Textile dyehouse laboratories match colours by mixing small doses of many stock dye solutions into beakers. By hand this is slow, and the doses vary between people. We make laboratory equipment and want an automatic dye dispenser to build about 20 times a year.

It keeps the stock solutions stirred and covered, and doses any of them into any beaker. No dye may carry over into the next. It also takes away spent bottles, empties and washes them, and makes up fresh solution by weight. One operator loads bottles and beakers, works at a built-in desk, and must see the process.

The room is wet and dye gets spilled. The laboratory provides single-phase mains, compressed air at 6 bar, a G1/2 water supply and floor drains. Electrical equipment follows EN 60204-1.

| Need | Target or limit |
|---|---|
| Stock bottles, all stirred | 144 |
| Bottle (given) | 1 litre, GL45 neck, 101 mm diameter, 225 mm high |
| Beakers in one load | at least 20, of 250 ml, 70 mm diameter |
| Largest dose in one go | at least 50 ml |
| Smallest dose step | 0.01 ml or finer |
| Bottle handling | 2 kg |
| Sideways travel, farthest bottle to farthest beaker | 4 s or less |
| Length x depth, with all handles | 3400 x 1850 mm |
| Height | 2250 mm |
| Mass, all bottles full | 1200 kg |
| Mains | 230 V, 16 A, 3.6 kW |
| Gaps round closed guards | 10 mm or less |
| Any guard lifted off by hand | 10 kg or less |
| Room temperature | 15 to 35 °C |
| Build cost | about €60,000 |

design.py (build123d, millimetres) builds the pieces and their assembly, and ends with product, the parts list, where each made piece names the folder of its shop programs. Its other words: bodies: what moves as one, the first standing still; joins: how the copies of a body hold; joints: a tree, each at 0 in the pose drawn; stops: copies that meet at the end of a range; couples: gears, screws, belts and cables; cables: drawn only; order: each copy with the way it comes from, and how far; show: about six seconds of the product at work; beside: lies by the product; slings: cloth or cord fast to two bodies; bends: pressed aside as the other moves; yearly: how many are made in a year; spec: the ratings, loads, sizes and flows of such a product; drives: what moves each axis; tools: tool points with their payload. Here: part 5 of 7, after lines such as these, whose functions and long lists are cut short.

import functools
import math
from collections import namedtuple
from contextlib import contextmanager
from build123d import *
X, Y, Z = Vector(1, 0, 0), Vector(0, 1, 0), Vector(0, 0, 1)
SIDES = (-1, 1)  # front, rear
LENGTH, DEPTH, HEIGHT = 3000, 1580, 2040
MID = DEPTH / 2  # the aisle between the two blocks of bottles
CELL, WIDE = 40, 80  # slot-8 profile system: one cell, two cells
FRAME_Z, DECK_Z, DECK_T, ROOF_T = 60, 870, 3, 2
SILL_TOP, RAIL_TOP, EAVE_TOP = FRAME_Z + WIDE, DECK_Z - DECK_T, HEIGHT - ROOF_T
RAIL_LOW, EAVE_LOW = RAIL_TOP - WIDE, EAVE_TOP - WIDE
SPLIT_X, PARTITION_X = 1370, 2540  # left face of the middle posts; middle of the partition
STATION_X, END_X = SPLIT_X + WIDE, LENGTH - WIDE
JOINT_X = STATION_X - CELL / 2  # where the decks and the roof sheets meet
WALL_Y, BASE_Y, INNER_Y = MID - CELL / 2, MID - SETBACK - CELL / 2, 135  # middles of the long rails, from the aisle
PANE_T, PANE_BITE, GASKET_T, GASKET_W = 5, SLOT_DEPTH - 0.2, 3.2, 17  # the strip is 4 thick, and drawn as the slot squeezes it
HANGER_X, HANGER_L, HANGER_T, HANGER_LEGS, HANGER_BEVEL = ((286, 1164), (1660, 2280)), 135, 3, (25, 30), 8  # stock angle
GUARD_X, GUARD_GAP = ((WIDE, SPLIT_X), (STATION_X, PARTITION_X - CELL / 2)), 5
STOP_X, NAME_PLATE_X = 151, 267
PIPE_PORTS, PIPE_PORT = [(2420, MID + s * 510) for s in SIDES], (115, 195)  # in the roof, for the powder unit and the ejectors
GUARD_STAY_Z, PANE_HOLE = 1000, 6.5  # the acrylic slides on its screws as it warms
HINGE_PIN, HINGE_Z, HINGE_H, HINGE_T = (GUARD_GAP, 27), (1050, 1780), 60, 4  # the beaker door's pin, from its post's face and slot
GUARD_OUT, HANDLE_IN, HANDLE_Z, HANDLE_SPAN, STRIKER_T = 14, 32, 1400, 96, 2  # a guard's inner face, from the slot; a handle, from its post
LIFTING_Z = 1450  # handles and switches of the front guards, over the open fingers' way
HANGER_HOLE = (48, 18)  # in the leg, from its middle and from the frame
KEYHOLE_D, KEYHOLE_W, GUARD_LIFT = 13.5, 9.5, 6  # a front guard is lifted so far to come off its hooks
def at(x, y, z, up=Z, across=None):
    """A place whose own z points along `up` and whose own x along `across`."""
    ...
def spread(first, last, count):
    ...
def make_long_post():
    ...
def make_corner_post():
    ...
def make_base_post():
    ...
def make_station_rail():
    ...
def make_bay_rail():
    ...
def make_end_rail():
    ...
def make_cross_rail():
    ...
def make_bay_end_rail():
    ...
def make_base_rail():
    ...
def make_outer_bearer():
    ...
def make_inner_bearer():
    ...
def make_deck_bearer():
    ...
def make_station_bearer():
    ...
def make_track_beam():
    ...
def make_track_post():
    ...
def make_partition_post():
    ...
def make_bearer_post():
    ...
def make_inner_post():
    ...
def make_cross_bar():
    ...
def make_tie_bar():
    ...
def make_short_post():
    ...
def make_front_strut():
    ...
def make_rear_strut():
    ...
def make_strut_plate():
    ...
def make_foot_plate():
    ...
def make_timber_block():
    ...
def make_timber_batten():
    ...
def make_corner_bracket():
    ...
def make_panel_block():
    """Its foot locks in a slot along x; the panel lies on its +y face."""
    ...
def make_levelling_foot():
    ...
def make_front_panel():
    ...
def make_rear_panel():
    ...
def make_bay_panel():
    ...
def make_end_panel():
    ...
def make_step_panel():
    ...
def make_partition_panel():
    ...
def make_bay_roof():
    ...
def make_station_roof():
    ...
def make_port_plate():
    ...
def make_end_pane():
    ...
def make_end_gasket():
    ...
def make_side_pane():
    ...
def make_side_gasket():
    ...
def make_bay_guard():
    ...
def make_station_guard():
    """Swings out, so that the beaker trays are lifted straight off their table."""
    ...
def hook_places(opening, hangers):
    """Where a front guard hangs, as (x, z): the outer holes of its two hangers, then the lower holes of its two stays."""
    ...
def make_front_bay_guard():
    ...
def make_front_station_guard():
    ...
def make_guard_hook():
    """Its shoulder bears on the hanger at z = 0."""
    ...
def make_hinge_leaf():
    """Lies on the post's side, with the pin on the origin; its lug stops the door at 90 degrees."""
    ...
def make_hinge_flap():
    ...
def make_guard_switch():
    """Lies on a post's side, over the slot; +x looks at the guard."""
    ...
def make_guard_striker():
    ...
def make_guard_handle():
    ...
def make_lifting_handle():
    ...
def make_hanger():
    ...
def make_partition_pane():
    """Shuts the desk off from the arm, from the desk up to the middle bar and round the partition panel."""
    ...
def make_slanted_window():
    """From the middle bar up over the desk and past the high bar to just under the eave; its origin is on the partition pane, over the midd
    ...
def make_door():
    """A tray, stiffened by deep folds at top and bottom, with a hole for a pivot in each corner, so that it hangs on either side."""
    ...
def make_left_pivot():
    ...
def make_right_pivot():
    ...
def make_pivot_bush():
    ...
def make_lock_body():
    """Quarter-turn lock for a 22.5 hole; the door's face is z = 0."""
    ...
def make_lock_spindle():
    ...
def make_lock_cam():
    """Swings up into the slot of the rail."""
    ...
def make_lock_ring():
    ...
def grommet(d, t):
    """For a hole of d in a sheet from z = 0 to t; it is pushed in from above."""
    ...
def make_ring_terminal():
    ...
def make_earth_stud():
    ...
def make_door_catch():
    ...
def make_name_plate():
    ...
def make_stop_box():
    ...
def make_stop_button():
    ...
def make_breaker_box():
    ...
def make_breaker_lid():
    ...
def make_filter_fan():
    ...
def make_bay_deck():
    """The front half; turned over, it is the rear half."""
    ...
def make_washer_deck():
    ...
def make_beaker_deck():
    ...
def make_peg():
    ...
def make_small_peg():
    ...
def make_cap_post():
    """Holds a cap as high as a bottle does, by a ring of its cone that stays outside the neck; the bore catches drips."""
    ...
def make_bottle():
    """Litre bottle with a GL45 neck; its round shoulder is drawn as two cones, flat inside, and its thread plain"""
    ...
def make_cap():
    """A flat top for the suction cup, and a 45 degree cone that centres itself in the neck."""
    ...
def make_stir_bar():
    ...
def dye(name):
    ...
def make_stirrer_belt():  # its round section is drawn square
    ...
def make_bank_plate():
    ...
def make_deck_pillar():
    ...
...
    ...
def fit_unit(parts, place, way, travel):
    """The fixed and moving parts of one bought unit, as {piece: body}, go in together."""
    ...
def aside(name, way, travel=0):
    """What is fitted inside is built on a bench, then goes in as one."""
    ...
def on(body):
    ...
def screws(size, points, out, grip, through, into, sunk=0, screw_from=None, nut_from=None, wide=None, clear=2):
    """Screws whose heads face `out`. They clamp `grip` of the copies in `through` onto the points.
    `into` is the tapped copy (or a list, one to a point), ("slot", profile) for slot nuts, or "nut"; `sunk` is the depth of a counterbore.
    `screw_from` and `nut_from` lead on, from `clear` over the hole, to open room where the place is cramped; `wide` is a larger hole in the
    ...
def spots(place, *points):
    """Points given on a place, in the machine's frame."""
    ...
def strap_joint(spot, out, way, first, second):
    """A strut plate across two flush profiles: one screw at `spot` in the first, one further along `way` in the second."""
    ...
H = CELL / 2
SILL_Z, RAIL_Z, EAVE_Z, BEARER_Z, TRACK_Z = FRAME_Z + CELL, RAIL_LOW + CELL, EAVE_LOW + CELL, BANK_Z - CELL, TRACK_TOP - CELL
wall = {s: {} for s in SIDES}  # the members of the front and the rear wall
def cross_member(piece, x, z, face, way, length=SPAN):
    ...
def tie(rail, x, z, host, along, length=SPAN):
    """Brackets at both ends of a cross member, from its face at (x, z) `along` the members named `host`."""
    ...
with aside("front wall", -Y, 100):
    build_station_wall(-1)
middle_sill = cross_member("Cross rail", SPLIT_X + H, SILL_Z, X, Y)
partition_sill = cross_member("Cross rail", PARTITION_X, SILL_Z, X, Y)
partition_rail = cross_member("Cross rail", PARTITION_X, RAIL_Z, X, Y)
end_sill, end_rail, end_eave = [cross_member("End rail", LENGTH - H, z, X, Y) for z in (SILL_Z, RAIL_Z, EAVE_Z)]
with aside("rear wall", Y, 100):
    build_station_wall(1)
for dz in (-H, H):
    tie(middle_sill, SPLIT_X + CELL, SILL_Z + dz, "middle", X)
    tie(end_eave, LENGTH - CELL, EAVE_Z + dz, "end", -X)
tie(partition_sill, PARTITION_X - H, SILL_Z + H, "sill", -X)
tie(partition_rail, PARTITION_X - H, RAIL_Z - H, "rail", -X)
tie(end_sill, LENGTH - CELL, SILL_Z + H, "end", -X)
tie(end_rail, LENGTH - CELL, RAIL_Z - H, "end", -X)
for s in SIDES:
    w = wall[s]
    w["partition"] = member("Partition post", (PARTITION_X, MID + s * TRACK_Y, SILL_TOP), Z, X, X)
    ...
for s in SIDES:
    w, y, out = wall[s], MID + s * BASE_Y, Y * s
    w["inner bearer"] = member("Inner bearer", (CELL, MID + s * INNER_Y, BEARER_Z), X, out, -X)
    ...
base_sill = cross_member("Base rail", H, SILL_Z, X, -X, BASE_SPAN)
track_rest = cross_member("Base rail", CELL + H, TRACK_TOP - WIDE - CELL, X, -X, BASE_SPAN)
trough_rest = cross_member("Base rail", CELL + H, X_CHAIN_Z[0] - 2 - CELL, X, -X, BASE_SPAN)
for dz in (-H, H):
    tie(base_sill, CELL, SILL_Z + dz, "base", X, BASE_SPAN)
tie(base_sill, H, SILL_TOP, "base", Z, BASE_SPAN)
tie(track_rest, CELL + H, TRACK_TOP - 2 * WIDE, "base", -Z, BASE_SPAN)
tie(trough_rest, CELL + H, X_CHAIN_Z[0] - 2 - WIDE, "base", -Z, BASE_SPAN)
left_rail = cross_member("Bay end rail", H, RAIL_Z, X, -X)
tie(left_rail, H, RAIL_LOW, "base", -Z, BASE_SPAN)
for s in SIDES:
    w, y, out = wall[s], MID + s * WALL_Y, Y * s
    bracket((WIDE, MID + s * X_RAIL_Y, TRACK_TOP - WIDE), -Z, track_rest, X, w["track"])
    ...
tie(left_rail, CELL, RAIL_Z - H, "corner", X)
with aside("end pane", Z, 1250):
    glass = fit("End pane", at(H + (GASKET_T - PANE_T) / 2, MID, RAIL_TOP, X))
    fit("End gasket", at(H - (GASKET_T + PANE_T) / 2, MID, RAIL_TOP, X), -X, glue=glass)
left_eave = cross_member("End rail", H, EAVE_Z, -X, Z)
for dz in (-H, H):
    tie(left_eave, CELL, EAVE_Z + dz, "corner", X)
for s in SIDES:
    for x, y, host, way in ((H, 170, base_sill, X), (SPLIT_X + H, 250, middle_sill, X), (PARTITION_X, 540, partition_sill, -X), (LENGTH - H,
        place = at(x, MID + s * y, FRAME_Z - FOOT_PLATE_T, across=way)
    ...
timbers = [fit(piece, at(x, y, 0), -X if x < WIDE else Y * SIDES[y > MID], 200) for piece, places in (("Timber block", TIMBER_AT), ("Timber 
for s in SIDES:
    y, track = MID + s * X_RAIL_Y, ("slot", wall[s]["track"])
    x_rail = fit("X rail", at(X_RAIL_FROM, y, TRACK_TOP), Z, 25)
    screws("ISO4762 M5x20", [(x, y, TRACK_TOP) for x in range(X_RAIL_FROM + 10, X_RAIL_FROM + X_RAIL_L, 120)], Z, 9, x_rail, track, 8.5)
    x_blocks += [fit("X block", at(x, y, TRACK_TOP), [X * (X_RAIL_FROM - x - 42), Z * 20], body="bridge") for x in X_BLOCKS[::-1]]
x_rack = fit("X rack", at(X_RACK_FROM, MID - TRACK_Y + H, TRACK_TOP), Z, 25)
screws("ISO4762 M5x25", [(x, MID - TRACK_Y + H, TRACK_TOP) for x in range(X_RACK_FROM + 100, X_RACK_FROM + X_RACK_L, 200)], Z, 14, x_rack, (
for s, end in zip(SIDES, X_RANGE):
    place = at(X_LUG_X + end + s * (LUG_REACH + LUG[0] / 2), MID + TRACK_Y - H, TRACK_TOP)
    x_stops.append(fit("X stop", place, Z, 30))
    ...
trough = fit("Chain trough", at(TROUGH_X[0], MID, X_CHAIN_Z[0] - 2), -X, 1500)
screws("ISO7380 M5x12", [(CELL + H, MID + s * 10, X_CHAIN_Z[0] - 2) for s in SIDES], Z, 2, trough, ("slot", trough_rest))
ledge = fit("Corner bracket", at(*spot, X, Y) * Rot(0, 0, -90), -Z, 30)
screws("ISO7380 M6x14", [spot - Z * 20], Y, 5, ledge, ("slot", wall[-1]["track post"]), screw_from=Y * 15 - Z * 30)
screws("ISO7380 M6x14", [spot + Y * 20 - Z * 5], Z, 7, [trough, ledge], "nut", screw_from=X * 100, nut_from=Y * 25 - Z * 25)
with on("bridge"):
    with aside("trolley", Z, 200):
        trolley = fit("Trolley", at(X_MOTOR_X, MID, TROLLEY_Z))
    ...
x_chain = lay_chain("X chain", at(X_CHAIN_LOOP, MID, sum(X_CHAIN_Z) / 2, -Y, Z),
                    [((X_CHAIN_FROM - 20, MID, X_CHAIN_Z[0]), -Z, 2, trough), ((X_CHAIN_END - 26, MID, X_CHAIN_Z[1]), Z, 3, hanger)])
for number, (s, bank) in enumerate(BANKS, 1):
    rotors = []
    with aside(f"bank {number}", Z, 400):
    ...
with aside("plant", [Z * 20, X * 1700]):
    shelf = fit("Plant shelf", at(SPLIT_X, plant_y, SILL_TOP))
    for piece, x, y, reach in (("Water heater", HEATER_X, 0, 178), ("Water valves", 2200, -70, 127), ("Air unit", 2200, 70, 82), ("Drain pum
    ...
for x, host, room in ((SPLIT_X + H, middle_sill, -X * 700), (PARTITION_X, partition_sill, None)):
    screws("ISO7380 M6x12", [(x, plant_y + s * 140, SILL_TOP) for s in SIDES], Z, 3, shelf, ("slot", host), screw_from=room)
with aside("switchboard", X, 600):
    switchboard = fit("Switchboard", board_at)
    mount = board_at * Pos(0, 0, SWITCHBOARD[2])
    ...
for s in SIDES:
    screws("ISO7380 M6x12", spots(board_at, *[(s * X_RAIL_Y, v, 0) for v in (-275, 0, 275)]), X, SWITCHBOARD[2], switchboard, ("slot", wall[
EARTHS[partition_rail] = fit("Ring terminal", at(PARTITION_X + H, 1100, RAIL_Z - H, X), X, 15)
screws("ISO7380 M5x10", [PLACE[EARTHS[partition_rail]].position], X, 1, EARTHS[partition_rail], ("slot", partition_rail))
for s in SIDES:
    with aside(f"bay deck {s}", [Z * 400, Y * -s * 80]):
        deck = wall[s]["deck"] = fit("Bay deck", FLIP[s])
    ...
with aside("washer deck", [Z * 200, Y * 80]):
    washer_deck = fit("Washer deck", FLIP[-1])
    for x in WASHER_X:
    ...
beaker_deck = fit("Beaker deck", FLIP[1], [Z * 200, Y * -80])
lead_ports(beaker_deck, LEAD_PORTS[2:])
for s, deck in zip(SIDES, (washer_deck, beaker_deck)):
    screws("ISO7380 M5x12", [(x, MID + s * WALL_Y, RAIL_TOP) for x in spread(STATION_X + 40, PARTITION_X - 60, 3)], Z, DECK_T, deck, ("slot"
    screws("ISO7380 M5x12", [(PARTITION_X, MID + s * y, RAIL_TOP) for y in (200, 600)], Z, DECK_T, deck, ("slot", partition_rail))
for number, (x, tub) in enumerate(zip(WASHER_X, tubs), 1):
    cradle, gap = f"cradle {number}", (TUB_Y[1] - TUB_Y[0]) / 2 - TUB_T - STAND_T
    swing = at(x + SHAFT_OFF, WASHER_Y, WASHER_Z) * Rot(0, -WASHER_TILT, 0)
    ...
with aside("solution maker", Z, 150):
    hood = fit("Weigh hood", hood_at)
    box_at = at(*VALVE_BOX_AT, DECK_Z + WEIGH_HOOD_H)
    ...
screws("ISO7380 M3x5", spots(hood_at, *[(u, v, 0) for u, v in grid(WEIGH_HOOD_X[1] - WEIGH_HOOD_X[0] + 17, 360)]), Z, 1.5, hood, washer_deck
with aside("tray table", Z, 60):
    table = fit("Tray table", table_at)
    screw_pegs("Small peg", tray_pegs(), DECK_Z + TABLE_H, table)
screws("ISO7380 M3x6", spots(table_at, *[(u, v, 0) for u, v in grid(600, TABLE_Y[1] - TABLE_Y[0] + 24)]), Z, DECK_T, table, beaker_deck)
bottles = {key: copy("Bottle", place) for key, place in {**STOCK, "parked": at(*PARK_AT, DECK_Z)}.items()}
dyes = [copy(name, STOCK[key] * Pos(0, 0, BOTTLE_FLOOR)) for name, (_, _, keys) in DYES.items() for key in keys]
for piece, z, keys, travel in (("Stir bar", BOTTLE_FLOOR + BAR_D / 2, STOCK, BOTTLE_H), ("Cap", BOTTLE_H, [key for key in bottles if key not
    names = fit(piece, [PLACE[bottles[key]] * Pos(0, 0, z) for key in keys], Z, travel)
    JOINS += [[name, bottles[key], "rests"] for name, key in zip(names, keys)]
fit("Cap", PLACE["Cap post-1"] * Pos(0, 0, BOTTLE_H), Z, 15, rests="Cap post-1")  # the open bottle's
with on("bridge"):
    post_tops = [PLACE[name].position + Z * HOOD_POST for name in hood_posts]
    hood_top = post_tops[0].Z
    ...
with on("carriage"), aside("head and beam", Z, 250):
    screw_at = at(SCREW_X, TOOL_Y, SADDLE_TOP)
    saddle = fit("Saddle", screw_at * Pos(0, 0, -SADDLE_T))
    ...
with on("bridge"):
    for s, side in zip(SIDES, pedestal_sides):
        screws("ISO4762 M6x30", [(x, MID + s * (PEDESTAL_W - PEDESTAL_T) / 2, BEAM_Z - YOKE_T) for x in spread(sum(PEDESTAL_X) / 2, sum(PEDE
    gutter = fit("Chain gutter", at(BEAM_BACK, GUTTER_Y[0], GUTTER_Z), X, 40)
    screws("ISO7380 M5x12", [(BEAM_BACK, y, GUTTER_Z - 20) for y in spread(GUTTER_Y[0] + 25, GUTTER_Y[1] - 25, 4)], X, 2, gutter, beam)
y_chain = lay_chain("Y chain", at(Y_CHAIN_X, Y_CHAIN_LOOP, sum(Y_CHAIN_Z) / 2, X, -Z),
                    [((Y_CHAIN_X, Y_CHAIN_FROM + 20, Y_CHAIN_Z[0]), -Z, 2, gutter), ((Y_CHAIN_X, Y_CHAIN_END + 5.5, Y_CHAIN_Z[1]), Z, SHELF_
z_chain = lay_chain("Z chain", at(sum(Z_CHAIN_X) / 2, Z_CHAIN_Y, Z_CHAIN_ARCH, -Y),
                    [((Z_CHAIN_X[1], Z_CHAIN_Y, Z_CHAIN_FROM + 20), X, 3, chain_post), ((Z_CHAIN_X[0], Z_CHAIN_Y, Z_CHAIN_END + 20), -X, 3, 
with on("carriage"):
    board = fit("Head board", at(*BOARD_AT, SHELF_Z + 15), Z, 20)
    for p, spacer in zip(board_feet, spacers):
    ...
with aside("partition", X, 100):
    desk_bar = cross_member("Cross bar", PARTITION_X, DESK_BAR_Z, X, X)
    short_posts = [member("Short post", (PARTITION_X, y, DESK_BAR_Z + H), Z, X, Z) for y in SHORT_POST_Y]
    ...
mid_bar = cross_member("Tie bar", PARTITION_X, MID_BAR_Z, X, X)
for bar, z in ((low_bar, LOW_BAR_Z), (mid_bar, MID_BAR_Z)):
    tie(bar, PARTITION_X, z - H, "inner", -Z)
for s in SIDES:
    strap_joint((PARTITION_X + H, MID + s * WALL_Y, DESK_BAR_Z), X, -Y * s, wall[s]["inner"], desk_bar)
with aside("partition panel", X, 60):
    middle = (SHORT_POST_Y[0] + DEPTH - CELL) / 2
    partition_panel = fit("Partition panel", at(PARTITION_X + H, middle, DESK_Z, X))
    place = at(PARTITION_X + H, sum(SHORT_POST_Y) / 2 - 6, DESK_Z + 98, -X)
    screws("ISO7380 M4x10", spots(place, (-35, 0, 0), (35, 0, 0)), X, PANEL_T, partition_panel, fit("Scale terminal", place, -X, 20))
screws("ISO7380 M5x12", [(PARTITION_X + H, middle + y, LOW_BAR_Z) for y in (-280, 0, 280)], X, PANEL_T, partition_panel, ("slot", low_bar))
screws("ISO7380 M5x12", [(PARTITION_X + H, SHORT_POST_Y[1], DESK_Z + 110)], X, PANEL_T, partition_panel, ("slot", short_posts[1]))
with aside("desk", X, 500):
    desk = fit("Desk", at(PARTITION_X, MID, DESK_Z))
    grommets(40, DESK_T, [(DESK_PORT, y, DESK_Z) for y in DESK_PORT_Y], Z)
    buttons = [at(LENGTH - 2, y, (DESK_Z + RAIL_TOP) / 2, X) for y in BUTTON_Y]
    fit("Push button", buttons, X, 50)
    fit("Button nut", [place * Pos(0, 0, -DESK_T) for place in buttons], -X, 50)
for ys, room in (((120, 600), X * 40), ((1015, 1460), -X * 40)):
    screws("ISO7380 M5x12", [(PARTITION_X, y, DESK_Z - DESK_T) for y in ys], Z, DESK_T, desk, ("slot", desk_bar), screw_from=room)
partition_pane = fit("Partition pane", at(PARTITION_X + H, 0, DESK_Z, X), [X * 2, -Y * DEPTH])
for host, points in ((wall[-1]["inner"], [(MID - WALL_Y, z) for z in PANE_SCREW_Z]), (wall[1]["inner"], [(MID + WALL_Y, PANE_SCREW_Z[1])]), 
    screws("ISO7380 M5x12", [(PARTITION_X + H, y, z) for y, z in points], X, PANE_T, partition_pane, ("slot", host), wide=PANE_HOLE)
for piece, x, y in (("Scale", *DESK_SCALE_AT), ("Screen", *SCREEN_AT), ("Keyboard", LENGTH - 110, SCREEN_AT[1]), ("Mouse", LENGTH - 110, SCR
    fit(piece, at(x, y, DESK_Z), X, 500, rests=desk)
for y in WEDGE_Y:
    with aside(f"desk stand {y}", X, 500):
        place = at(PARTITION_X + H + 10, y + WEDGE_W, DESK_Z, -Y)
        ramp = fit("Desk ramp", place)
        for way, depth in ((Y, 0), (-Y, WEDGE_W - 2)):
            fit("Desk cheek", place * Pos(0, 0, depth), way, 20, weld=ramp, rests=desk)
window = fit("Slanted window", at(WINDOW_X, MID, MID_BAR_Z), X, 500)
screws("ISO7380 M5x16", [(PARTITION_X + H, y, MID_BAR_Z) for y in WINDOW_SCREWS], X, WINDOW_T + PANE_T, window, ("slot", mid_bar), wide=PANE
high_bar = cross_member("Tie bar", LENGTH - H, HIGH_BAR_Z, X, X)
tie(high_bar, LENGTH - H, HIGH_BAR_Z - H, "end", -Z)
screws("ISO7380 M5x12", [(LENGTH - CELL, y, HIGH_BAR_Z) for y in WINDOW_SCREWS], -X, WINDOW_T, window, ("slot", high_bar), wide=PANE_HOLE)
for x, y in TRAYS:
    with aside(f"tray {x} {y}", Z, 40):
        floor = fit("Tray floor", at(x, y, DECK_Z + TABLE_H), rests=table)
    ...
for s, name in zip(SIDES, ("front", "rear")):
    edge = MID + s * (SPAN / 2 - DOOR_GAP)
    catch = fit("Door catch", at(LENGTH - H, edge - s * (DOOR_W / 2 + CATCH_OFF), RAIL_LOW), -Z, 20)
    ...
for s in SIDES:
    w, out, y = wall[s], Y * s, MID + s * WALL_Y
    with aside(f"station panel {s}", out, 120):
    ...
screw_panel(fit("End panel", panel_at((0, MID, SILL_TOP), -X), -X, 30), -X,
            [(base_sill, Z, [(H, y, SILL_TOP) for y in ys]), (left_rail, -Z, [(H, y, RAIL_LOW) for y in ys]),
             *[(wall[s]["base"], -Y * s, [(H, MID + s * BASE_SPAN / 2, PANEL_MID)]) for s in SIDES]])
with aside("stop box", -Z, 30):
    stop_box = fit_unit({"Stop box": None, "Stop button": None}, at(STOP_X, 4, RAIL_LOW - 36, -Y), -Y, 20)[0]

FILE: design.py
screws("ISO4762 M4x20", [(STOP_X + s * 22, H, RAIL_LOW) for s in SIDES], -Z, 12, stop_box, ("slot", wall[-1]["bay rail"]), 60)
fit("Name plate", at(NAME_PLATE_X, 0, RAIL_Z, -Y), -Y, 10, glue=wall[-1]["bay rail"])


def guard_switch(place, post):
    name = fit("Guard switch", place, Plane(place).x_dir, 40)
    screws("ISO4762 M4x20", spots(place, (0, -15, 0), (0, 15, 0)), Plane(place).z_dir, 12, name, ("slot", post), 8)
    return name


def guard_stays(opening, y, out, posts):
    """Two more hangers, upright on the posts, back a guard's lower corners."""
    names = []
    for side, x, post in zip(SIDES, opening, posts):
        names.append(fit("Hanger", at(x, y, GUARD_STAY_Z, X * side, Z * side * out.Y), out, 40))
        screws("ISO7380 M5x12", [(x, y, GUARD_STAY_Z + u) for u in (-22, 22)], -X * side, HANGER_T, names[-1], ("slot", post), screw_from=-X * side * 30 + Z * 150)
    return names


def hang_guard(piece, opening, hangers, posts):
    """A front guard goes over its hooks and drops behind their heads; its left handle's screws hold the striker, which then lies on the switch."""
    y, places = MID - WALL_Y, hook_places(opening, hangers)
    face = y - GUARD_OUT
    guard_stays(opening, y, -Y, [wall[-1][post] for post in posts])
    for side, pair in zip(SIDES, (places[::2], places[1::2])):
        fit("Guard hook", [at(x, face, z, -Y) for x, z in pair], -Y, 15)
        fit("Nut M5", [at(x, face + HANGER_T, z, Y) for x, z in pair], [Y * 10, (-X * side - Z) * 40, -Y * 60])
    with aside(piece.lower(), [Z * GUARD_LIFT, -Y * 60]):
        glass = fit(piece, at(sum(opening) / 2, face, RAIL_TOP, -Y))
        plate = fit("Guard striker", at(opening[0] + HANDLE_IN, face, LIFTING_Z, Y, -X), Y, 20)
        for side, x, size, grip, through in zip(SIDES, opening, ("ISO7380 M5x16", "ISO7380 M5x14"), (PANE_T + STRIKER_T, PANE_T), ([plate, glass], glass)):
            bow = fit("Lifting handle", at(x - side * HANDLE_IN, face - PANE_T, LIFTING_Z, -Y), -Y, 20)
            screws(size, spots(PLACE[bow], *[(0, u * HANDLE_SPAN / 2, 0) for u in SIDES]), Y, grip, through, bow)


# ---- Guards and roof
guard_switches, GUARD_POSTS = [], (("corner", "middle"), ("middle", "inner"))
for s in SIDES:
    w, out, y = wall[s], Y * s, MID + s * WALL_Y
    strap_joint((SPLIT_X + H, y - s * H, EAVE_LOW + H), -out, -X, w["middle"], w["bay eave"])
    for piece, opening, xs, host, posts in zip(("Bay guard", "Station guard"), GUARD_X, HANGER_X, ("bay eave", "eave"), GUARD_POSTS):
        hangers = fit("Hanger", [at(x, y, EAVE_LOW, across=-X * s) for x in xs], out, 40)
        for x, name in zip(xs, hangers):
            screws("ISO7380 M5x12", [(x + u, y, EAVE_LOW) for u in (-22, 22)], -Z, HANGER_T, name, ("slot", w[host]), screw_from=-Z * 40)
        if s < 0:  # the drives run only while both front guards close these switches
            guard_switches.append(guard_switch(at(opening[0], y, LIFTING_Z, X, out), w[posts[0]]))
        elif piece == "Station guard":  # the door to the beakers shuts against its hangers
            beaker_stop, beaker_pin = hangers[1], Vector(opening[0] + HINGE_PIN[0], y + HINGE_PIN[1], 0)
            guard_switches.append(guard_switch(at(opening[1], y, HANDLE_Z, -X, out), w[posts[1]]))
            with on("beaker door"), aside("beaker door", out, 60):
                beaker_door = fit(piece, at(sum(opening) / 2, y + GUARD_OUT, RAIL_TOP, Y, -X))
                striker = fit("Guard striker", at(opening[1] - HANDLE_IN, y + GUARD_OUT, HANDLE_Z, -Y), -Y, 20)
                handle = fit("Guard handle", at(opening[1] - HANDLE_IN, y + GUARD_OUT + PANE_T, HANDLE_Z, Y), Y, 20)
                screws("ISO7380 M5x16", spots(PLACE[handle], *[(0, u * HANDLE_SPAN / 2, 0) for u in SIDES]), -Y, PANE_T + STRIKER_T, [striker, beaker_door], handle)
                hinges = [fit_unit({"Hinge leaf": "frame", "Hinge flap": None}, at(*(beaker_pin + Z * z)), Y, 20) for z in HINGE_Z]
                for _, flap in hinges:
                    points = spots(PLACE[flap], *[(28, GUARD_OUT - HINGE_PIN[1], u) for u in (-18, 18)])
                    screws("ISO7380 M5x16", points, Y, PANE_T + HINGE_T, [beaker_door, flap], "nut", wide=PANE_HOLE)
            for leaf, _ in hinges:
                screws("ISO7380 M5x12", spots(PLACE[leaf], *[(-HINGE_PIN[0], -HINGE_PIN[1], u) for u in (-18, 18)]), X, HINGE_T, leaf, ("slot", w[posts[0]]))
        else:
            hangers += guard_stays(opening, y, out, [w[post] for post in posts])
            glass = fit(piece, at(sum(opening) / 2, y + GUARD_OUT, RAIL_TOP, Y, -X), out, 40)
            for name in hangers:
                points = spots(PLACE[name], *[(u * HANGER_HOLE[0], HANGER_T - GUARD_OUT, -HANGER_HOLE[1]) for u in SIDES])
                screws("ISO7380 M5x14", points, out, HANGER_T + PANE_T, [glass, name], "nut", nut_from=-Y * 30, wide=PANE_HOLE)
roof_bars = [cross_member("Tie bar", x, EAVE_TOP - H, X, Z) for x in (JOINT_X - CELL, JOINT_X)]
tie(roof_bars[0], JOINT_X - CELL - H, EAVE_TOP - H, "bay eave", -X)
tie(roof_bars[1], JOINT_X + H, EAVE_TOP - H, "eave", X)
bay_roof = fit("Bay roof", at(2, MID, EAVE_TOP), Z, 20)
with aside("station roof", Z, 20):
    station_roof = fit("Station roof", at(JOINT_X + 1, MID, EAVE_TOP))
    for x, y in PIPE_PORTS:
        plate = fit("Port plate", at(x, y, HEIGHT), Z, 20)
        screws("ISO7380 M4x10", [(x, y + s * (PIPE_PORT[1] / 2 - 12), EAVE_TOP) for s in SIDES], Z, 2 * ROOF_T, [plate, station_roof], "nut")
for sheet, host, xs, x_end, end_host in ((bay_roof, "bay eave", spread(WIDE + 40, SPLIT_X - 80, 3), H, left_eave),
                                         (station_roof, "eave", spread(STATION_X + 80, END_X - 40, 3), LENGTH - H, end_eave)):
    for s in SIDES:
        screws("ISO7380 M5x12", [(x, MID + s * WALL_Y, EAVE_TOP) for x in xs], Z, ROOF_T, sheet, ("slot", wall[s][host]))
    screws("ISO7380 M5x12", [(x_end, MID + s * 300, EAVE_TOP) for s in SIDES], Z, ROOF_T, sheet, ("slot", end_host))

# ---- Front guards: clear, hung last, and lifted off by hand for loading
for piece, opening, xs, posts in zip(("Front bay guard", "Front station guard"), GUARD_X, HANGER_X, GUARD_POSTS):
    hang_guard(piece, opening, xs, posts)


if __name__ == "__main__":
    assembly = Compound(children=[
        *[place * piece for piece in [make_long_post()] for place in COPIES["Long post"]],  # Long post
        *[place * piece for piece in [make_station_rail()] for place in COPIES["Station rail"]],  # Station rail
        *[place * piece for piece in [make_inner_post()] for place in COPIES["Inner post"]],  # Inner post
        *[place * piece for piece in [make_front_strut()] for place in COPIES["Front strut"]],  # Front strut
        *[place * piece for piece in [make_strut_plate()] for place in COPIES["Strut plate"]],  # Strut plate
        *[place * piece for piece in [make_side_pane()] for place in COPIES["Side pane"]],  # Side pane
        *[place * piece for piece in [make_side_gasket()] for place in COPIES["Side gasket"]],  # Side gasket
        *[place * piece for piece in [make_cross_rail()] for place in COPIES["Cross rail"]],  # Cross rail
        *[place * piece for piece in [make_end_rail()] for place in COPIES["End rail"]],  # End rail
        *[place * piece for piece in [make_rear_strut()] for place in COPIES["Rear strut"]],  # Rear strut
        *[place * piece for piece in [make_corner_bracket()] for place in COPIES["Corner bracket"]],  # Corner bracket
        *[place * piece for piece in [make_partition_post()] for place in COPIES["Partition post"]],  # Partition post
        *[place * piece for piece in [make_track_post()] for place in COPIES["Track post"]],  # Track post
        *[place * piece for piece in [make_bearer_post()] for place in COPIES["Bearer post"]],  # Bearer post
        *[place * piece for piece in [make_deck_bearer()] for place in COPIES["Deck bearer"]],  # Deck bearer
        *[place * piece for piece in [make_station_bearer()] for place in COPIES["Station bearer"]],  # Station bearer
        *[place * piece for piece in [make_track_beam()] for place in COPIES["Track beam"]],  # Track beam
        *[place * piece for piece in [make_inner_bearer()] for place in COPIES["Inner bearer"]],  # Inner bearer
        *[place * piece for piece in [make_outer_bearer()] for place in COPIES["Outer bearer"]],  # Outer bearer
        *[place * piece for piece in [make_bay_rail()] for place in COPIES["Bay rail"]],  # Bay rail
        *[place * piece for piece in [make_base_post()] for place in COPIES["Base post"]],  # Base post
        *[place * piece for piece in [make_base_rail()] for place in COPIES["Base rail"]],  # Base rail
        *[place * piece for piece in [make_bay_end_rail()] for place in COPIES["Bay end rail"]],  # Bay end rail
        *[place * piece for piece in [make_corner_post()] for place in COPIES["Corner post"]],  # Corner post
        *[place * piece for piece in [make_end_pane()] for place in COPIES["End pane"]],  # End pane
        *[place * piece for piece in [make_end_gasket()] for place in COPIES["End gasket"]],  # End gasket
        *[place * piece for piece in [make_foot_plate()] for place in COPIES["Foot plate"]],  # Foot plate
        *[place * piece for piece in [make_levelling_foot()] for place in COPIES["Levelling foot"]],  # Levelling foot
        *[place * piece for piece in [make_timber_block()] for place in COPIES["Timber block"]],  # Timber block
        *[place * piece for piece in [make_timber_batten()] for place in COPIES["Timber batten"]],  # Timber batten
        *[place * piece for piece in [make_x_rail()] for place in COPIES["X rail"]],  # X rail
        *[place * piece for piece in [make_x_block()] for place in COPIES["X block"]],  # X block
        *[place * piece for piece in [make_x_rack()] for place in COPIES["X rack"]],  # X rack
        *[place * piece for piece in [make_x_stop()] for place in COPIES["X stop"]],  # X stop
        *[place * piece for piece in [make_proximity_switch()] for place in COPIES["Proximity switch"]],  # Proximity switch
        *[place * piece for piece in [make_chain_trough()] for place in COPIES["Chain trough"]],  # Chain trough
        *[place * piece for piece in [make_trolley()] for place in COPIES["Trolley"]],  # Trolley
        *[place * piece for piece in [make_x_gear_case()] for place in COPIES["X gear case"]],  # X gear case
        *[place * piece for piece in [make_x_gear_input()] for place in COPIES["X gear input"]],  # X gear input
        *[place * piece for piece in [make_x_gear_output()] for place in COPIES["X gear output"]],  # X gear output
        *[place * piece for piece in [make_x_pinion()] for place in COPIES["X pinion"]],  # X pinion
        *[place * piece for piece in [make_x_motor()] for place in COPIES["X motor"]],  # X motor
        *[place * piece for piece in [make_x_motor_rotor()] for place in COPIES["X motor rotor"]],  # X motor rotor
        *[place * piece for piece in [make_hood_post()] for place in COPIES["Hood post"]],  # Hood post
        *[place * piece for piece in [make_stop_lug()] for place in COPIES["Stop lug"]],  # Stop lug
        *[place * piece for piece in [make_bumper()] for place in COPIES["Bumper"]],  # Bumper
        *[place * piece for piece in [make_chain_hanger()] for place in COPIES["Chain hanger"]],  # Chain hanger
        *[place * piece for piece in [make_pedestal_side()] for place in COPIES["Pedestal side"]],  # Pedestal side
        *[place * piece for piece in [make_pedestal_web()] for place in COPIES["Pedestal web"]],  # Pedestal web
        *[place * piece for piece in [make_x_chain()] for place in COPIES["X chain"]],  # X chain
        *[place * piece for piece in [make_bank_plate()] for place in COPIES["Bank plate"]],  # Bank plate
        *[place * piece for piece in [make_deck_pillar()] for place in COPIES["Deck pillar"]],  # Deck pillar
        *[place * piece for piece in [make_rotor_stud()] for place in COPIES["Rotor stud"]],  # Rotor stud
        *[place * piece for piece in [make_rotor()] for place in COPIES["Rotor"]],  # Rotor
        *[place * piece for piece in [make_rotor_magnet()] for place in COPIES["Rotor magnet"]],  # Rotor magnet
        *[place * piece for piece in [bearing_ring("626", True)] for place in COPIES["626 outer ring"]],  # 626 outer ring
        *[place * piece for piece in [bearing_ring("626", False)] for place in COPIES["626 inner ring"]],  # 626 inner ring
        *[place * piece for piece in [make_stirrer_motor()] for place in COPIES["Stirrer motor"]],  # Stirrer motor
        *[place * piece for piece in [make_stirrer_motor_shaft()] for place in COPIES["Stirrer motor shaft"]],  # Stirrer motor shaft
        *[place * piece for piece in [make_fan_cowl()] for place in COPIES["Fan cowl"]],  # Fan cowl

        *[place * piece for piece in [make_motor_pulley()] for place in COPIES["Motor pulley"]],  # Motor pulley
        *[place * piece for piece in [make_stirrer_belt()] for place in COPIES["Stirrer belt"]],  # Stirrer belt
        *[place * piece for piece in [make_plant_shelf()] for place in COPIES["Plant shelf"]],  # Plant shelf
        *[place * piece for piece in [make_water_heater()] for place in COPIES["Water heater"]],  # Water heater
        *[place * piece for piece in [make_water_valves()] for place in COPIES["Water valves"]],  # Water valves
        *[place * piece for piece in [make_air_unit()] for place in COPIES["Air unit"]],  # Air unit
        *[place * piece for piece in [make_drain_pump()] for place in COPIES["Drain pump"]],  # Drain pump
        *[place * piece for piece in [make_station_valves()] for place in COPIES["Station valves"]],  # Station valves
        *[place * piece for piece in [make_earth_stud()] for place in COPIES["Earth stud"]],  # Earth stud
        *[place * piece for piece in [make_ring_terminal()] for place in COPIES["Ring terminal"]],  # Ring terminal
        *[place * piece for piece in [make_switchboard()] for place in COPIES["Switchboard"]],  # Switchboard
        *[place * piece for piece in [grommet(60, 2)] for place in COPIES["Grommet 60 x 2"]],  # Grommet 60 x 2
        *[place * piece for piece in [grommet(45, 2)] for place in COPIES["Grommet 45 x 2"]],  # Grommet 45 x 2
        *[place * piece for piece in [make_din_rail()] for place in COPIES["DIN rail"]],  # DIN rail
        *[place * piece for piece in [make_terminal_row()] for place in COPIES["Terminal row"]],  # Terminal row
        *[place * piece for piece in [make_controller()] for place in COPIES["Controller"]],  # Controller
        *[place * piece for piece in [make_power_supply()] for place in COPIES["Power supply"]],  # Power supply
        *[place * piece for piece in [make_safety_relay()] for place in COPIES["Safety relay"]],  # Safety relay
        *[place * piece for piece in [make_contactor()] for place in COPIES["Contactor"]],  # Contactor
        *[place * piece for piece in [make_heater_relay()] for place in COPIES["Heater relay"]],  # Heater relay
        *[place * piece for piece in [make_cradle_drive()] for place in COPIES["Cradle drive"]],  # Cradle drive
        *[place * piece for piece in [make_servo_drive()] for place in COPIES["Servo drive"]],  # Servo drive
        *[place * piece for piece in [make_stepper_drive()] for place in COPIES["Stepper drive"]],  # Stepper drive
        *[place * piece for piece in [make_inverter()] for place in COPIES["Inverter"]],  # Inverter
        *[place * piece for piece in [make_computer()] for place in COPIES["Computer"]],  # Computer
        *[place * piece for piece in [make_bay_deck()] for place in COPIES["Bay deck"]],  # Bay deck
        *[place * piece for piece in [make_peg()] for place in COPIES["Peg"]],  # Peg
        *[place * piece for piece in [make_small_peg()] for place in COPIES["Small peg"]],  # Small peg
        *[place * piece for piece in [make_cap_post()] for place in COPIES["Cap post"]],  # Cap post
        *[place * piece for piece in [make_washer_deck()] for place in COPIES["Washer deck"]],  # Washer deck
        *[place * piece for piece in [make_tub()] for place in COPIES["Tub"]],  # Tub
        *[place * piece for piece in [make_tub_end()] for place in COPIES["Tub end"]],  # Tub end
        *[place * piece for piece in [make_drain_stub()] for place in COPIES["Drain stub"]],  # Drain stub
        *[place * piece for piece in [make_washer_jet()] for place in COPIES["Washer jet"]],  # Washer jet
        *[place * piece for piece in [make_jet_tee()] for place in COPIES["Jet tee"]],  # Jet tee
        *[place * piece for piece in [make_well_floor()] for place in COPIES["Well floor"]],  # Well floor
        *[place * piece for piece in [make_well_tube()] for place in COPIES["Well tube"]],  # Well tube
        *[place * piece for piece in [make_well_jacket()] for place in COPIES["Well jacket"]],  # Well jacket
        *[place * piece for piece in [make_well_feed()] for place in COPIES["Well feed"]],  # Well feed
        *[place * piece for piece in [grommet(12, 3)] for place in COPIES["Grommet 12 x 3"]],  # Grommet 12 x 3
        *[place * piece for piece in [grommet(40, 3)] for place in COPIES["Grommet 40 x 3"]],  # Grommet 40 x 3
        *[place * piece for piece in [make_scale_shelf()] for place in COPIES["Scale shelf"]],  # Scale shelf
        *[place * piece for piece in [make_scale()] for place in COPIES["Scale"]],  # Scale
        *[place * piece for piece in [make_beaker_deck()] for place in COPIES["Beaker deck"]],  # Beaker deck
        *[place * piece for piece in [make_cradle_ring()] for place in COPIES["Cradle ring"]],  # Cradle ring
        *[place * piece for piece in [make_cradle_cheek()] for place in COPIES["Cradle cheek"]],  # Cradle cheek
        *[place * piece for piece in [make_cradle_strap()] for place in COPIES["Cradle strap"]],  # Cradle strap
        *[place * piece for piece in [make_bar_magnet()] for place in COPIES["Bar magnet"]],  # Bar magnet
        *[place * piece for piece in [make_rest_pad()] for place in COPIES["Rest pad"]],  # Rest pad
        *[place * piece for piece in [make_clamp_cylinder()] for place in COPIES["Clamp cylinder"]],  # Clamp cylinder
        *[place * piece for piece in [make_clamp_rod()] for place in COPIES["Clamp rod"]],  # Clamp rod
        *[place * piece for piece in [make_cradle_pin()] for place in COPIES["Cradle pin"]],  # Cradle pin
        *[place * piece for piece in [make_washer_stand()] for place in COPIES["Washer stand"]],  # Washer stand
        *[place * piece for piece in [make_motor_stand()] for place in COPIES["Motor stand"]],  # Motor stand
        *[place * piece for piece in [bearing_ring("6001", False)] for place in COPIES["6001 inner ring"]],  # 6001 inner ring
        *[place * piece for piece in [bearing_ring("6001", True)] for place in COPIES["6001 outer ring"]],  # 6001 outer ring
        *[place * piece for piece in [make_washer_motor()] for place in COPIES["Washer motor"]],  # Washer motor
        *[place * piece for piece in [make_washer_motor_shaft()] for place in COPIES["Washer motor shaft"]],  # Washer motor shaft
        *[place * piece for piece in [make_washer_fascia()] for place in COPIES["Washer fascia"]],  # Washer fascia
        *[place * piece for piece in [make_stand_cap()] for place in COPIES["Stand cap"]],  # Stand cap
        *[place * piece for piece in [make_air_heater()] for place in COPIES["Air heater"]],  # Air heater
        *[place * piece for piece in [make_dryer_cover()] for place in COPIES["Dryer cover"]],  # Dryer cover
        *[place * piece for piece in [make_dryer_end()] for place in COPIES["Dryer end"]],  # Dryer end
        *[place * piece for piece in [grommet(30, 1)] for place in COPIES["Grommet 30 x 1"]],  # Grommet 30 x 1
        *[place * piece for piece in [make_weigh_hood()] for place in COPIES["Weigh hood"]],  # Weigh hood
        *[place * piece for piece in [grommet(40, 1.5)] for place in COPIES["Grommet 40 x 1.5"]],  # Grommet 40 x 1.5
        *[place * piece for piece in [make_dosing_valves()] for place in COPIES["Dosing valves"]],  # Dosing valves
        *[place * piece for piece in [make_valve_box()] for place in COPIES["Valve box"]],  # Valve box
        *[place * piece for piece in [grommet(22, 1.5)] for place in COPIES["Grommet 22 x 1.5"]],  # Grommet 22 x 1.5
        *[place * piece for piece in [make_cup_slide_case()] for place in COPIES["Cup slide case"]],  # Cup slide case
        *[place * piece for piece in [make_cup_slide_rods()] for place in COPIES["Cup slide rods"]],  # Cup slide rods
        *[place * piece for piece in [make_nozzle_slide_case()] for place in COPIES["Nozzle slide case"]],  # Nozzle slide case
        *[place * piece for piece in [make_nozzle_slide_rods()] for place in COPIES["Nozzle slide rods"]],  # Nozzle slide rods
        *[place * piece for piece in [make_nozzle_arm()] for place in COPIES["Nozzle arm"]],  # Nozzle arm
        *[place * piece for piece in [make_water_nozzle()] for place in COPIES["Water nozzle"]],  # Water nozzle
        *[place * piece for piece in [make_tray_table()] for place in COPIES["Tray table"]],  # Tray table
        *[place * piece for piece in [make_bottle()] for place in COPIES["Bottle"]],  # Bottle
        *[place * piece for piece in [dye("Dark red dye")] for place in COPIES["Dark red dye"]],  # Dark red dye
        *[place * piece for piece in [dye("Orange dye")] for place in COPIES["Orange dye"]],  # Orange dye
        *[place * piece for piece in [dye("Yellow dye")] for place in COPIES["Yellow dye"]],  # Yellow dye
        *[place * piece for piece in [dye("Crimson dye")] for place in COPIES["Crimson dye"]],  # Crimson dye
        *[place * piece for piece in [dye("Red dye")] for place in COPIES["Red dye"]],  # Red dye
        *[place * piece for piece in [dye("Green dye")] for place in COPIES["Green dye"]],  # Green dye
        *[place * piece for piece in [dye("Teal dye")] for place in COPIES["Teal dye"]],  # Teal dye
        *[place * piece for piece in [dye("Blue dye")] for place in COPIES["Blue dye"]],  # Blue dye
        *[place * piece for piece in [make_stir_bar()] for place in COPIES["Stir bar"]],  # Stir bar
        *[place * piece for piece in [make_cap()] for place in COPIES["Cap"]],  # Cap
        *[place * piece for piece in [make_hood_lid()] for place in COPIES["Hood lid"]],  # Hood lid
        *[place * piece for piece in [make_motor_hood()] for place in COPIES["Motor hood"]],  # Motor hood
        *[place * piece for piece in [make_beam()] for place in COPIES["Beam"]],  # Beam
        *[place * piece for piece in [make_y_guide()] for place in COPIES["Y guide"]],  # Y guide
        *[place * piece for piece in [make_y_roller_stud()] for place in COPIES["Y roller stud"]],  # Y roller stud
        *[place * piece for piece in [make_y_roller()] for place in COPIES["Y roller"]],  # Y roller
        *[place * piece for piece in [make_roller_nut()] for place in COPIES["Roller nut"]],  # Roller nut
        *[place * piece for piece in [make_y_rack()] for place in COPIES["Y rack"]],  # Y rack
        *[place * piece for piece in [make_end_block()] for place in COPIES["End block"]],  # End block
        *[place * piece for piece in [make_yoke()] for place in COPIES["Yoke"]],  # Yoke
        *[place * piece for piece in [make_chain_gutter()] for place in COPIES["Chain gutter"]],  # Chain gutter
        *[place * piece for piece in [make_saddle()] for place in COPIES["Saddle"]],  # Saddle
        *[place * piece for piece in [make_apron()] for place in COPIES["Apron"]],  # Apron
        *[place * piece for piece in [make_y_gear_case()] for place in COPIES["Y gear case"]],  # Y gear case
        *[place * piece for piece in [make_y_gear_input()] for place in COPIES["Y gear input"]],  # Y gear input
        *[place * piece for piece in [make_y_gear_output()] for place in COPIES["Y gear output"]],  # Y gear output
        *[place * piece for piece in [make_y_pinion()] for place in COPIES["Y pinion"]],  # Y pinion
        *[place * piece for piece in [make_y_motor()] for place in COPIES["Y motor"]],  # Y motor
        *[place * piece for piece in [make_y_motor_rotor()] for place in COPIES["Y motor rotor"]],  # Y motor rotor
        *[place * piece for piece in [bearing_ring("6000", False)] for place in COPIES["6000 inner ring"]],  # 6000 inner ring
        *[place * piece for piece in [bearing_ring("6000", True)] for place in COPIES["6000 outer ring"]],  # 6000 outer ring
        *[place * piece for piece in [make_column()] for place in COPIES["Column"]],  # Column
        *[place * piece for piece in [make_z_rail()] for place in COPIES["Z rail"]],  # Z rail
        *[place * piece for piece in [make_z_block()] for place in COPIES["Z block"]],  # Z block
        *[place * piece for piece in [make_z_ball_screw()] for place in COPIES["Z ball screw"]],  # Z ball screw
        *[place * piece for piece in [make_z_ball_nut()] for place in COPIES["Z ball nut"]],  # Z ball nut
        *[place * piece for piece in [make_nut_bracket()] for place in COPIES["Nut bracket"]],  # Nut bracket
        *[place * piece for piece in [make_bearing_block()] for place in COPIES["Bearing block"]],  # Bearing block
        *[place * piece for piece in [bearing_ring("6001", False)] for place in COPIES["7001 inner ring"]],  # 7001 inner ring
        *[place * piece for piece in [bearing_ring("6001", True)] for place in COPIES["7001 outer ring"]],  # 7001 outer ring
        *[place * piece for piece in [make_z_lock_nut()] for place in COPIES["Z lock nut"]],  # Z lock nut
        *[place * piece for piece in [make_lantern()] for place in COPIES["Lantern"]],  # Lantern
        *[place * piece for piece in [make_z_coupling()] for place in COPIES["Z coupling"]],  # Z coupling
        *[place * piece for piece in [make_z_motor()] for place in COPIES["Z motor"]],  # Z motor
        *[place * piece for piece in [make_z_motor_rotor()] for place in COPIES["Z motor rotor"]],  # Z motor rotor
        *[place * piece for piece in [make_slide_plate()] for place in COPIES["Slide plate"]],  # Slide plate
        *[place * piece for piece in [make_barrel_holder()] for place in COPIES["Barrel holder"]],  # Barrel holder
        *[place * piece for piece in [make_barrel_cushion()] for place in COPIES["Barrel cushion"]],  # Barrel cushion
        *[place * piece for piece in [make_barrel()] for place in COPIES["Barrel"]],  # Barrel
        *[place * piece for piece in [make_barrel_sleeve()] for place in COPIES["Barrel sleeve"]],  # Barrel sleeve
        *[place * piece for piece in [make_barrel_keeper()] for place in COPIES["Barrel keeper"]],  # Barrel keeper
        *[place * piece for piece in [make_needle()] for place in COPIES["Needle"]],  # Needle
        *[place * piece for piece in [bearing_ring("625", False)] for place in COPIES["625 inner ring"]],  # 625 inner ring
        *[place * piece for piece in [bearing_ring("625", True)] for place in COPIES["625 outer ring"]],  # 625 outer ring
        *[place * piece for piece in [make_piston_rail()] for place in COPIES["Piston rail"]],  # Piston rail
        *[place * piece for piece in [make_piston_block()] for place in COPIES["Piston block"]],  # Piston block
        *[place * piece for piece in [make_piston()] for place in COPIES["Piston"]],  # Piston
        *[place * piece for piece in [make_piston_ring()] for place in COPIES["Piston ring"]],  # Piston ring
        *[place * piece for piece in [make_piston_rod()] for place in COPIES["Piston rod"]],  # Piston rod
        *[place * piece for piece in [make_crosshead()] for place in COPIES["Crosshead"]],  # Crosshead
        *[place * piece for piece in [make_piston_screw()] for place in COPIES["Piston screw"]],  # Piston screw
        *[place * piece for piece in [make_piston_nut()] for place in COPIES["Piston nut"]],  # Piston nut
        *[place * piece for piece in [make_thrust_plate()] for place in COPIES["Thrust plate"]],  # Thrust plate
        *[place * piece for piece in [make_bearing_keeper()] for place in COPIES["Bearing keeper"]],  # Bearing keeper
        *[place * piece for piece in [make_piston_lock_nut()] for place in COPIES["Piston lock nut"]],  # Piston lock nut
        *[place * piece for piece in [make_piston_coupling()] for place in COPIES["Piston coupling"]],  # Piston coupling
        *[place * piece for piece in [make_stepper_plate()] for place in COPIES["Stepper plate"]],  # Stepper plate
        *[place * piece for piece in [make_stepper()] for place in COPIES["Stepper"]],  # Stepper
        *[place * piece for piece in [make_stepper_rotor()] for place in COPIES["Stepper rotor"]],  # Stepper rotor
        *[place * piece for piece in [make_chain_arm()] for place in COPIES["Chain arm"]],  # Chain arm
        *[place * piece for piece in [make_cover_side()] for place in COPIES["Cover side"]],  # Cover side
        *[place * piece for piece in [make_black_cover()] for place in COPIES["Black cover"]],  # Black cover
        *[place * piece for piece in [make_gripper_post()] for place in COPIES["Gripper post"]],  # Gripper post
        *[place * piece for piece in [make_gripper_arm()] for place in COPIES["Gripper arm"]],  # Gripper arm
        *[place * piece for piece in [make_rod_steady()] for place in COPIES["Rod steady"]],  # Rod steady
        *[place * piece for piece in [make_guide_bush()] for place in COPIES["Guide bush"]],  # Guide bush
        *[place * piece for piece in [make_lift_cylinder()] for place in COPIES["Lift cylinder"]],  # Lift cylinder
        *[place * piece for piece in [make_lift_rod()] for place in COPIES["Lift rod"]],  # Lift rod
        *[place * piece for piece in [make_rod_nut()] for place in COPIES["Rod nut"]],  # Rod nut
        *[place * piece for piece in [make_lift_cover()] for place in COPIES["Lift cover"]],  # Lift cover
        *[place * piece for piece in [make_gripper_carrier()] for place in COPIES["Gripper carrier"]],  # Gripper carrier
        *[place * piece for piece in [make_guide_rod()] for place in COPIES["Guide rod"]],  # Guide rod
        *[place * piece for piece in [make_gripper()] for place in COPIES["Gripper"]],  # Gripper
        *[place * piece for piece in [make_gripper_jaw()] for place in COPIES["Gripper jaw"]],  # Gripper jaw
        *[place * piece for piece in [make_suction_cup()] for place in COPIES["Suction cup"]],  # Suction cup
        *[place * piece for piece in [make_finger()] for place in COPIES["Finger"]],  # Finger
        *[place * piece for piece in [make_finger_pad()] for place in COPIES["Finger pad"]],  # Finger pad
        *[place * piece for piece in [make_cup_lift_case()] for place in COPIES["Cup lift case"]],  # Cup lift case
        *[place * piece for piece in [make_cup_lift_rods()] for place in COPIES["Cup lift rods"]],  # Cup lift rods
        *[place * piece for piece in [make_lift_pad()] for place in COPIES["Lift pad"]],  # Lift pad
        *[place * piece for piece in [make_drip_tray()] for place in COPIES["Drip tray"]],  # Drip tray
        *[place * piece for piece in [make_rinse_cup()] for place in COPIES["Rinse cup"]],  # Rinse cup
        *[place * piece for piece in [make_cup_pad()] for place in COPIES["Cup pad"]],  # Cup pad
        *[place * piece for piece in [make_sensor_bracket()] for place in COPIES["Sensor bracket"]],  # Sensor bracket
        *[place * piece for piece in [make_needle_sensor()] for place in COPIES["Needle sensor"]],  # Needle sensor
        *[place * piece for piece in [make_chain_shelf()] for place in COPIES["Chain shelf"]],  # Chain shelf
        *[place * piece for piece in [make_chain_post()] for place in COPIES["Chain post"]],  # Chain post
        *[place * piece for piece in [make_head_valves()] for place in COPIES["Head valves"]],  # Head valves

        *[place * piece for piece in [make_board_spacer()] for place in COPIES["Board spacer"]],  # Board spacer
        *[place * piece for piece in [make_y_chain()] for place in COPIES["Y chain"]],  # Y chain
        *[place * piece for piece in [make_z_chain()] for place in COPIES["Z chain"]],  # Z chain
        *[place * piece for piece in [make_head_board()] for place in COPIES["Head board"]],  # Head board
        *[place * piece for piece in [make_head_box()] for place in COPIES["Head box"]],  # Head box
        *[place * piece for piece in [make_head_box_end()] for place in COPIES["Head box end"]],  # Head box end
        *[place * piece for piece in [make_cross_bar()] for place in COPIES["Cross bar"]],  # Cross bar
        *[place * piece for piece in [make_short_post()] for place in COPIES["Short post"]],  # Short post
        *[place * piece for piece in [make_tie_bar()] for place in COPIES["Tie bar"]],  # Tie bar
        *[place * piece for piece in [make_partition_panel()] for place in COPIES["Partition panel"]],  # Partition panel
        *[place * piece for piece in [make_scale_terminal()] for place in COPIES["Scale terminal"]],  # Scale terminal
        *[place * piece for piece in [make_desk()] for place in COPIES["Desk"]],  # Desk
        *[place * piece for piece in [grommet(40, 2)] for place in COPIES["Grommet 40 x 2"]],  # Grommet 40 x 2
        *[place * piece for piece in [make_push_button()] for place in COPIES["Push button"]],  # Push button
        *[place * piece for piece in [make_button_nut()] for place in COPIES["Button nut"]],  # Button nut
        *[place * piece for piece in [make_screen()] for place in COPIES["Screen"]],  # Screen
        *[place * piece for piece in [make_keyboard()] for place in COPIES["Keyboard"]],  # Keyboard
        *[place * piece for piece in [make_mouse()] for place in COPIES["Mouse"]],  # Mouse
        *[place * piece for piece in [make_desk_ramp()] for place in COPIES["Desk ramp"]],  # Desk ramp
        *[place * piece for piece in [make_desk_cheek()] for place in COPIES["Desk cheek"]],  # Desk cheek
        *[place * piece for piece in [make_partition_pane()] for place in COPIES["Partition pane"]],  # Partition pane
        *[place * piece for piece in [make_slanted_window()] for place in COPIES["Slanted window"]],  # Slanted window
        *[place * piece for piece in [make_tray_floor()] for place in COPIES["Tray floor"]],  # Tray floor
        *[place * piece for piece in [make_tray_top()] for place in COPIES["Tray top"]],  # Tray top
        *[place * piece for piece in [make_tray_handle()] for place in COPIES["Tray handle"]],  # Tray handle
        *[place * piece for piece in [make_beaker()] for place in COPIES["Beaker"]],  # Beaker
        *[place * piece for piece in [make_door_catch()] for place in COPIES["Door catch"]],  # Door catch
        *[place * piece for piece in [make_door()] for place in COPIES["Door"]],  # Door
        *[place * piece for piece in [make_lock_body()] for place in COPIES["Lock body"]],  # Lock body
        *[place * piece for piece in [make_lock_spindle()] for place in COPIES["Lock spindle"]],  # Lock spindle
        *[place * piece for piece in [make_lock_ring()] for place in COPIES["Lock ring"]],  # Lock ring
        *[place * piece for piece in [make_pivot_bush()] for place in COPIES["Pivot bush"]],  # Pivot bush
        *[place * piece for piece in [make_left_pivot()] for place in COPIES["Left pivot"]],  # Left pivot
        *[place * piece for piece in [make_right_pivot()] for place in COPIES["Right pivot"]],  # Right pivot
        *[place * piece for piece in [make_lock_cam()] for place in COPIES["Lock cam"]],  # Lock cam
        *[place * piece for piece in [make_front_panel()] for place in COPIES["Front panel"]],  # Front panel
        *[place * piece for piece in [make_breaker_box()] for place in COPIES["Breaker box"]],  # Breaker box
        *[place * piece for piece in [make_breaker_lid()] for place in COPIES["Breaker lid"]],  # Breaker lid
        *[place * piece for piece in [make_filter_fan()] for place in COPIES["Filter fan"]],  # Filter fan
        *[place * piece for piece in [make_panel_block()] for place in COPIES["Panel block"]],  # Panel block
        *[place * piece for piece in [make_bay_panel()] for place in COPIES["Bay panel"]],  # Bay panel
        *[place * piece for piece in [make_step_panel()] for place in COPIES["Step panel"]],  # Step panel
        *[place * piece for piece in [make_rear_panel()] for place in COPIES["Rear panel"]],  # Rear panel
        *[place * piece for piece in [make_end_panel()] for place in COPIES["End panel"]],  # End panel
        *[place * piece for piece in [make_stop_box()] for place in COPIES["Stop box"]],  # Stop box
        *[place * piece for piece in [make_stop_button()] for place in COPIES["Stop button"]],  # Stop button
        *[place * piece for piece in [make_name_plate()] for place in COPIES["Name plate"]],  # Name plate
        *[place * piece for piece in [make_hanger()] for place in COPIES["Hanger"]],  # Hanger
        *[place * piece for piece in [make_bay_guard()] for place in COPIES["Bay guard"]],  # Bay guard
        *[place * piece for piece in [make_station_guard()] for place in COPIES["Station guard"]],  # Station guard
        *[place * piece for piece in [make_front_bay_guard()] for place in COPIES["Front bay guard"]],  # Front bay guard
        *[place * piece for piece in [make_front_station_guard()] for place in COPIES["Front station guard"]],  # Front station guard
        *[place * piece for piece in [make_guard_hook()] for place in COPIES["Guard hook"]],  # Guard hook
        *[place * piece for piece in [make_lifting_handle()] for place in COPIES["Lifting handle"]],  # Lifting handle
        *[place * piece for piece in [make_guard_switch()] for place in COPIES["Guard switch"]],  # Guard switch
        *[place * piece for piece in [make_guard_striker()] for place in COPIES["Guard striker"]],  # Guard striker
        *[place * piece for piece in [make_guard_handle()] for place in COPIES["Guard handle"]],  # Guard handle
        *[place * piece for piece in [make_hinge_leaf()] for place in COPIES["Hinge leaf"]],  # Hinge leaf
        *[place * piece for piece in [make_hinge_flap()] for place in COPIES["Hinge flap"]],  # Hinge flap
        *[place * piece for piece in [make_bay_roof()] for place in COPIES["Bay roof"]],  # Bay roof
        *[place * piece for piece in [make_station_roof()] for place in COPIES["Station roof"]],  # Station roof
        *[place * piece for piece in [make_port_plate()] for place in COPIES["Port plate"]],  # Port plate
        *[place * piece for piece in [screw("ISO4026 M4x16")] for place in COPIES["ISO4026 M4x16"]],  # ISO4026 M4x16
        *[place * piece for piece in [screw("ISO4026 M5x6")] for place in COPIES["ISO4026 M5x6"]],  # ISO4026 M5x6
        *[place * piece for piece in [screw("ISO4026 M5x8")] for place in COPIES["ISO4026 M5x8"]],  # ISO4026 M5x8
        *[place * piece for piece in [screw("ISO4762 M3x8")] for place in COPIES["ISO4762 M3x8"]],  # ISO4762 M3x8
        *[place * piece for piece in [screw("ISO4762 M3x10")] for place in COPIES["ISO4762 M3x10"]],  # ISO4762 M3x10
        *[place * piece for piece in [screw("ISO4762 M3x16")] for place in COPIES["ISO4762 M3x16"]],  # ISO4762 M3x16
        *[place * piece for piece in [screw("ISO4762 M3x25")] for place in COPIES["ISO4762 M3x25"]],  # ISO4762 M3x25
        *[place * piece for piece in [screw("ISO4762 M3x35")] for place in COPIES["ISO4762 M3x35"]],  # ISO4762 M3x35
        *[place * piece for piece in [screw("ISO4762 M4x10")] for place in COPIES["ISO4762 M4x10"]],  # ISO4762 M4x10
        *[place * piece for piece in [screw("ISO4762 M4x12")] for place in COPIES["ISO4762 M4x12"]],  # ISO4762 M4x12
        *[place * piece for piece in [screw("ISO4762 M4x16")] for place in COPIES["ISO4762 M4x16"]],  # ISO4762 M4x16
        *[place * piece for piece in [screw("ISO4762 M4x20")] for place in COPIES["ISO4762 M4x20"]],  # ISO4762 M4x20
        *[place * piece for piece in [screw("ISO4762 M4x25")] for place in COPIES["ISO4762 M4x25"]],  # ISO4762 M4x25
        *[place * piece for piece in [screw("ISO4762 M4x40")] for place in COPIES["ISO4762 M4x40"]],  # ISO4762 M4x40
        *[place * piece for piece in [screw("ISO4762 M4x50")] for place in COPIES["ISO4762 M4x50"]],  # ISO4762 M4x50
        *[place * piece for piece in [screw("ISO4762 M5x12")] for place in COPIES["ISO4762 M5x12"]],  # ISO4762 M5x12
        *[place * piece for piece in [screw("ISO4762 M5x16")] for place in COPIES["ISO4762 M5x16"]],  # ISO4762 M5x16
        *[place * piece for piece in [screw("ISO4762 M5x20")] for place in COPIES["ISO4762 M5x20"]],  # ISO4762 M5x20
        *[place * piece for piece in [screw("ISO4762 M5x25")] for place in COPIES["ISO4762 M5x25"]],  # ISO4762 M5x25
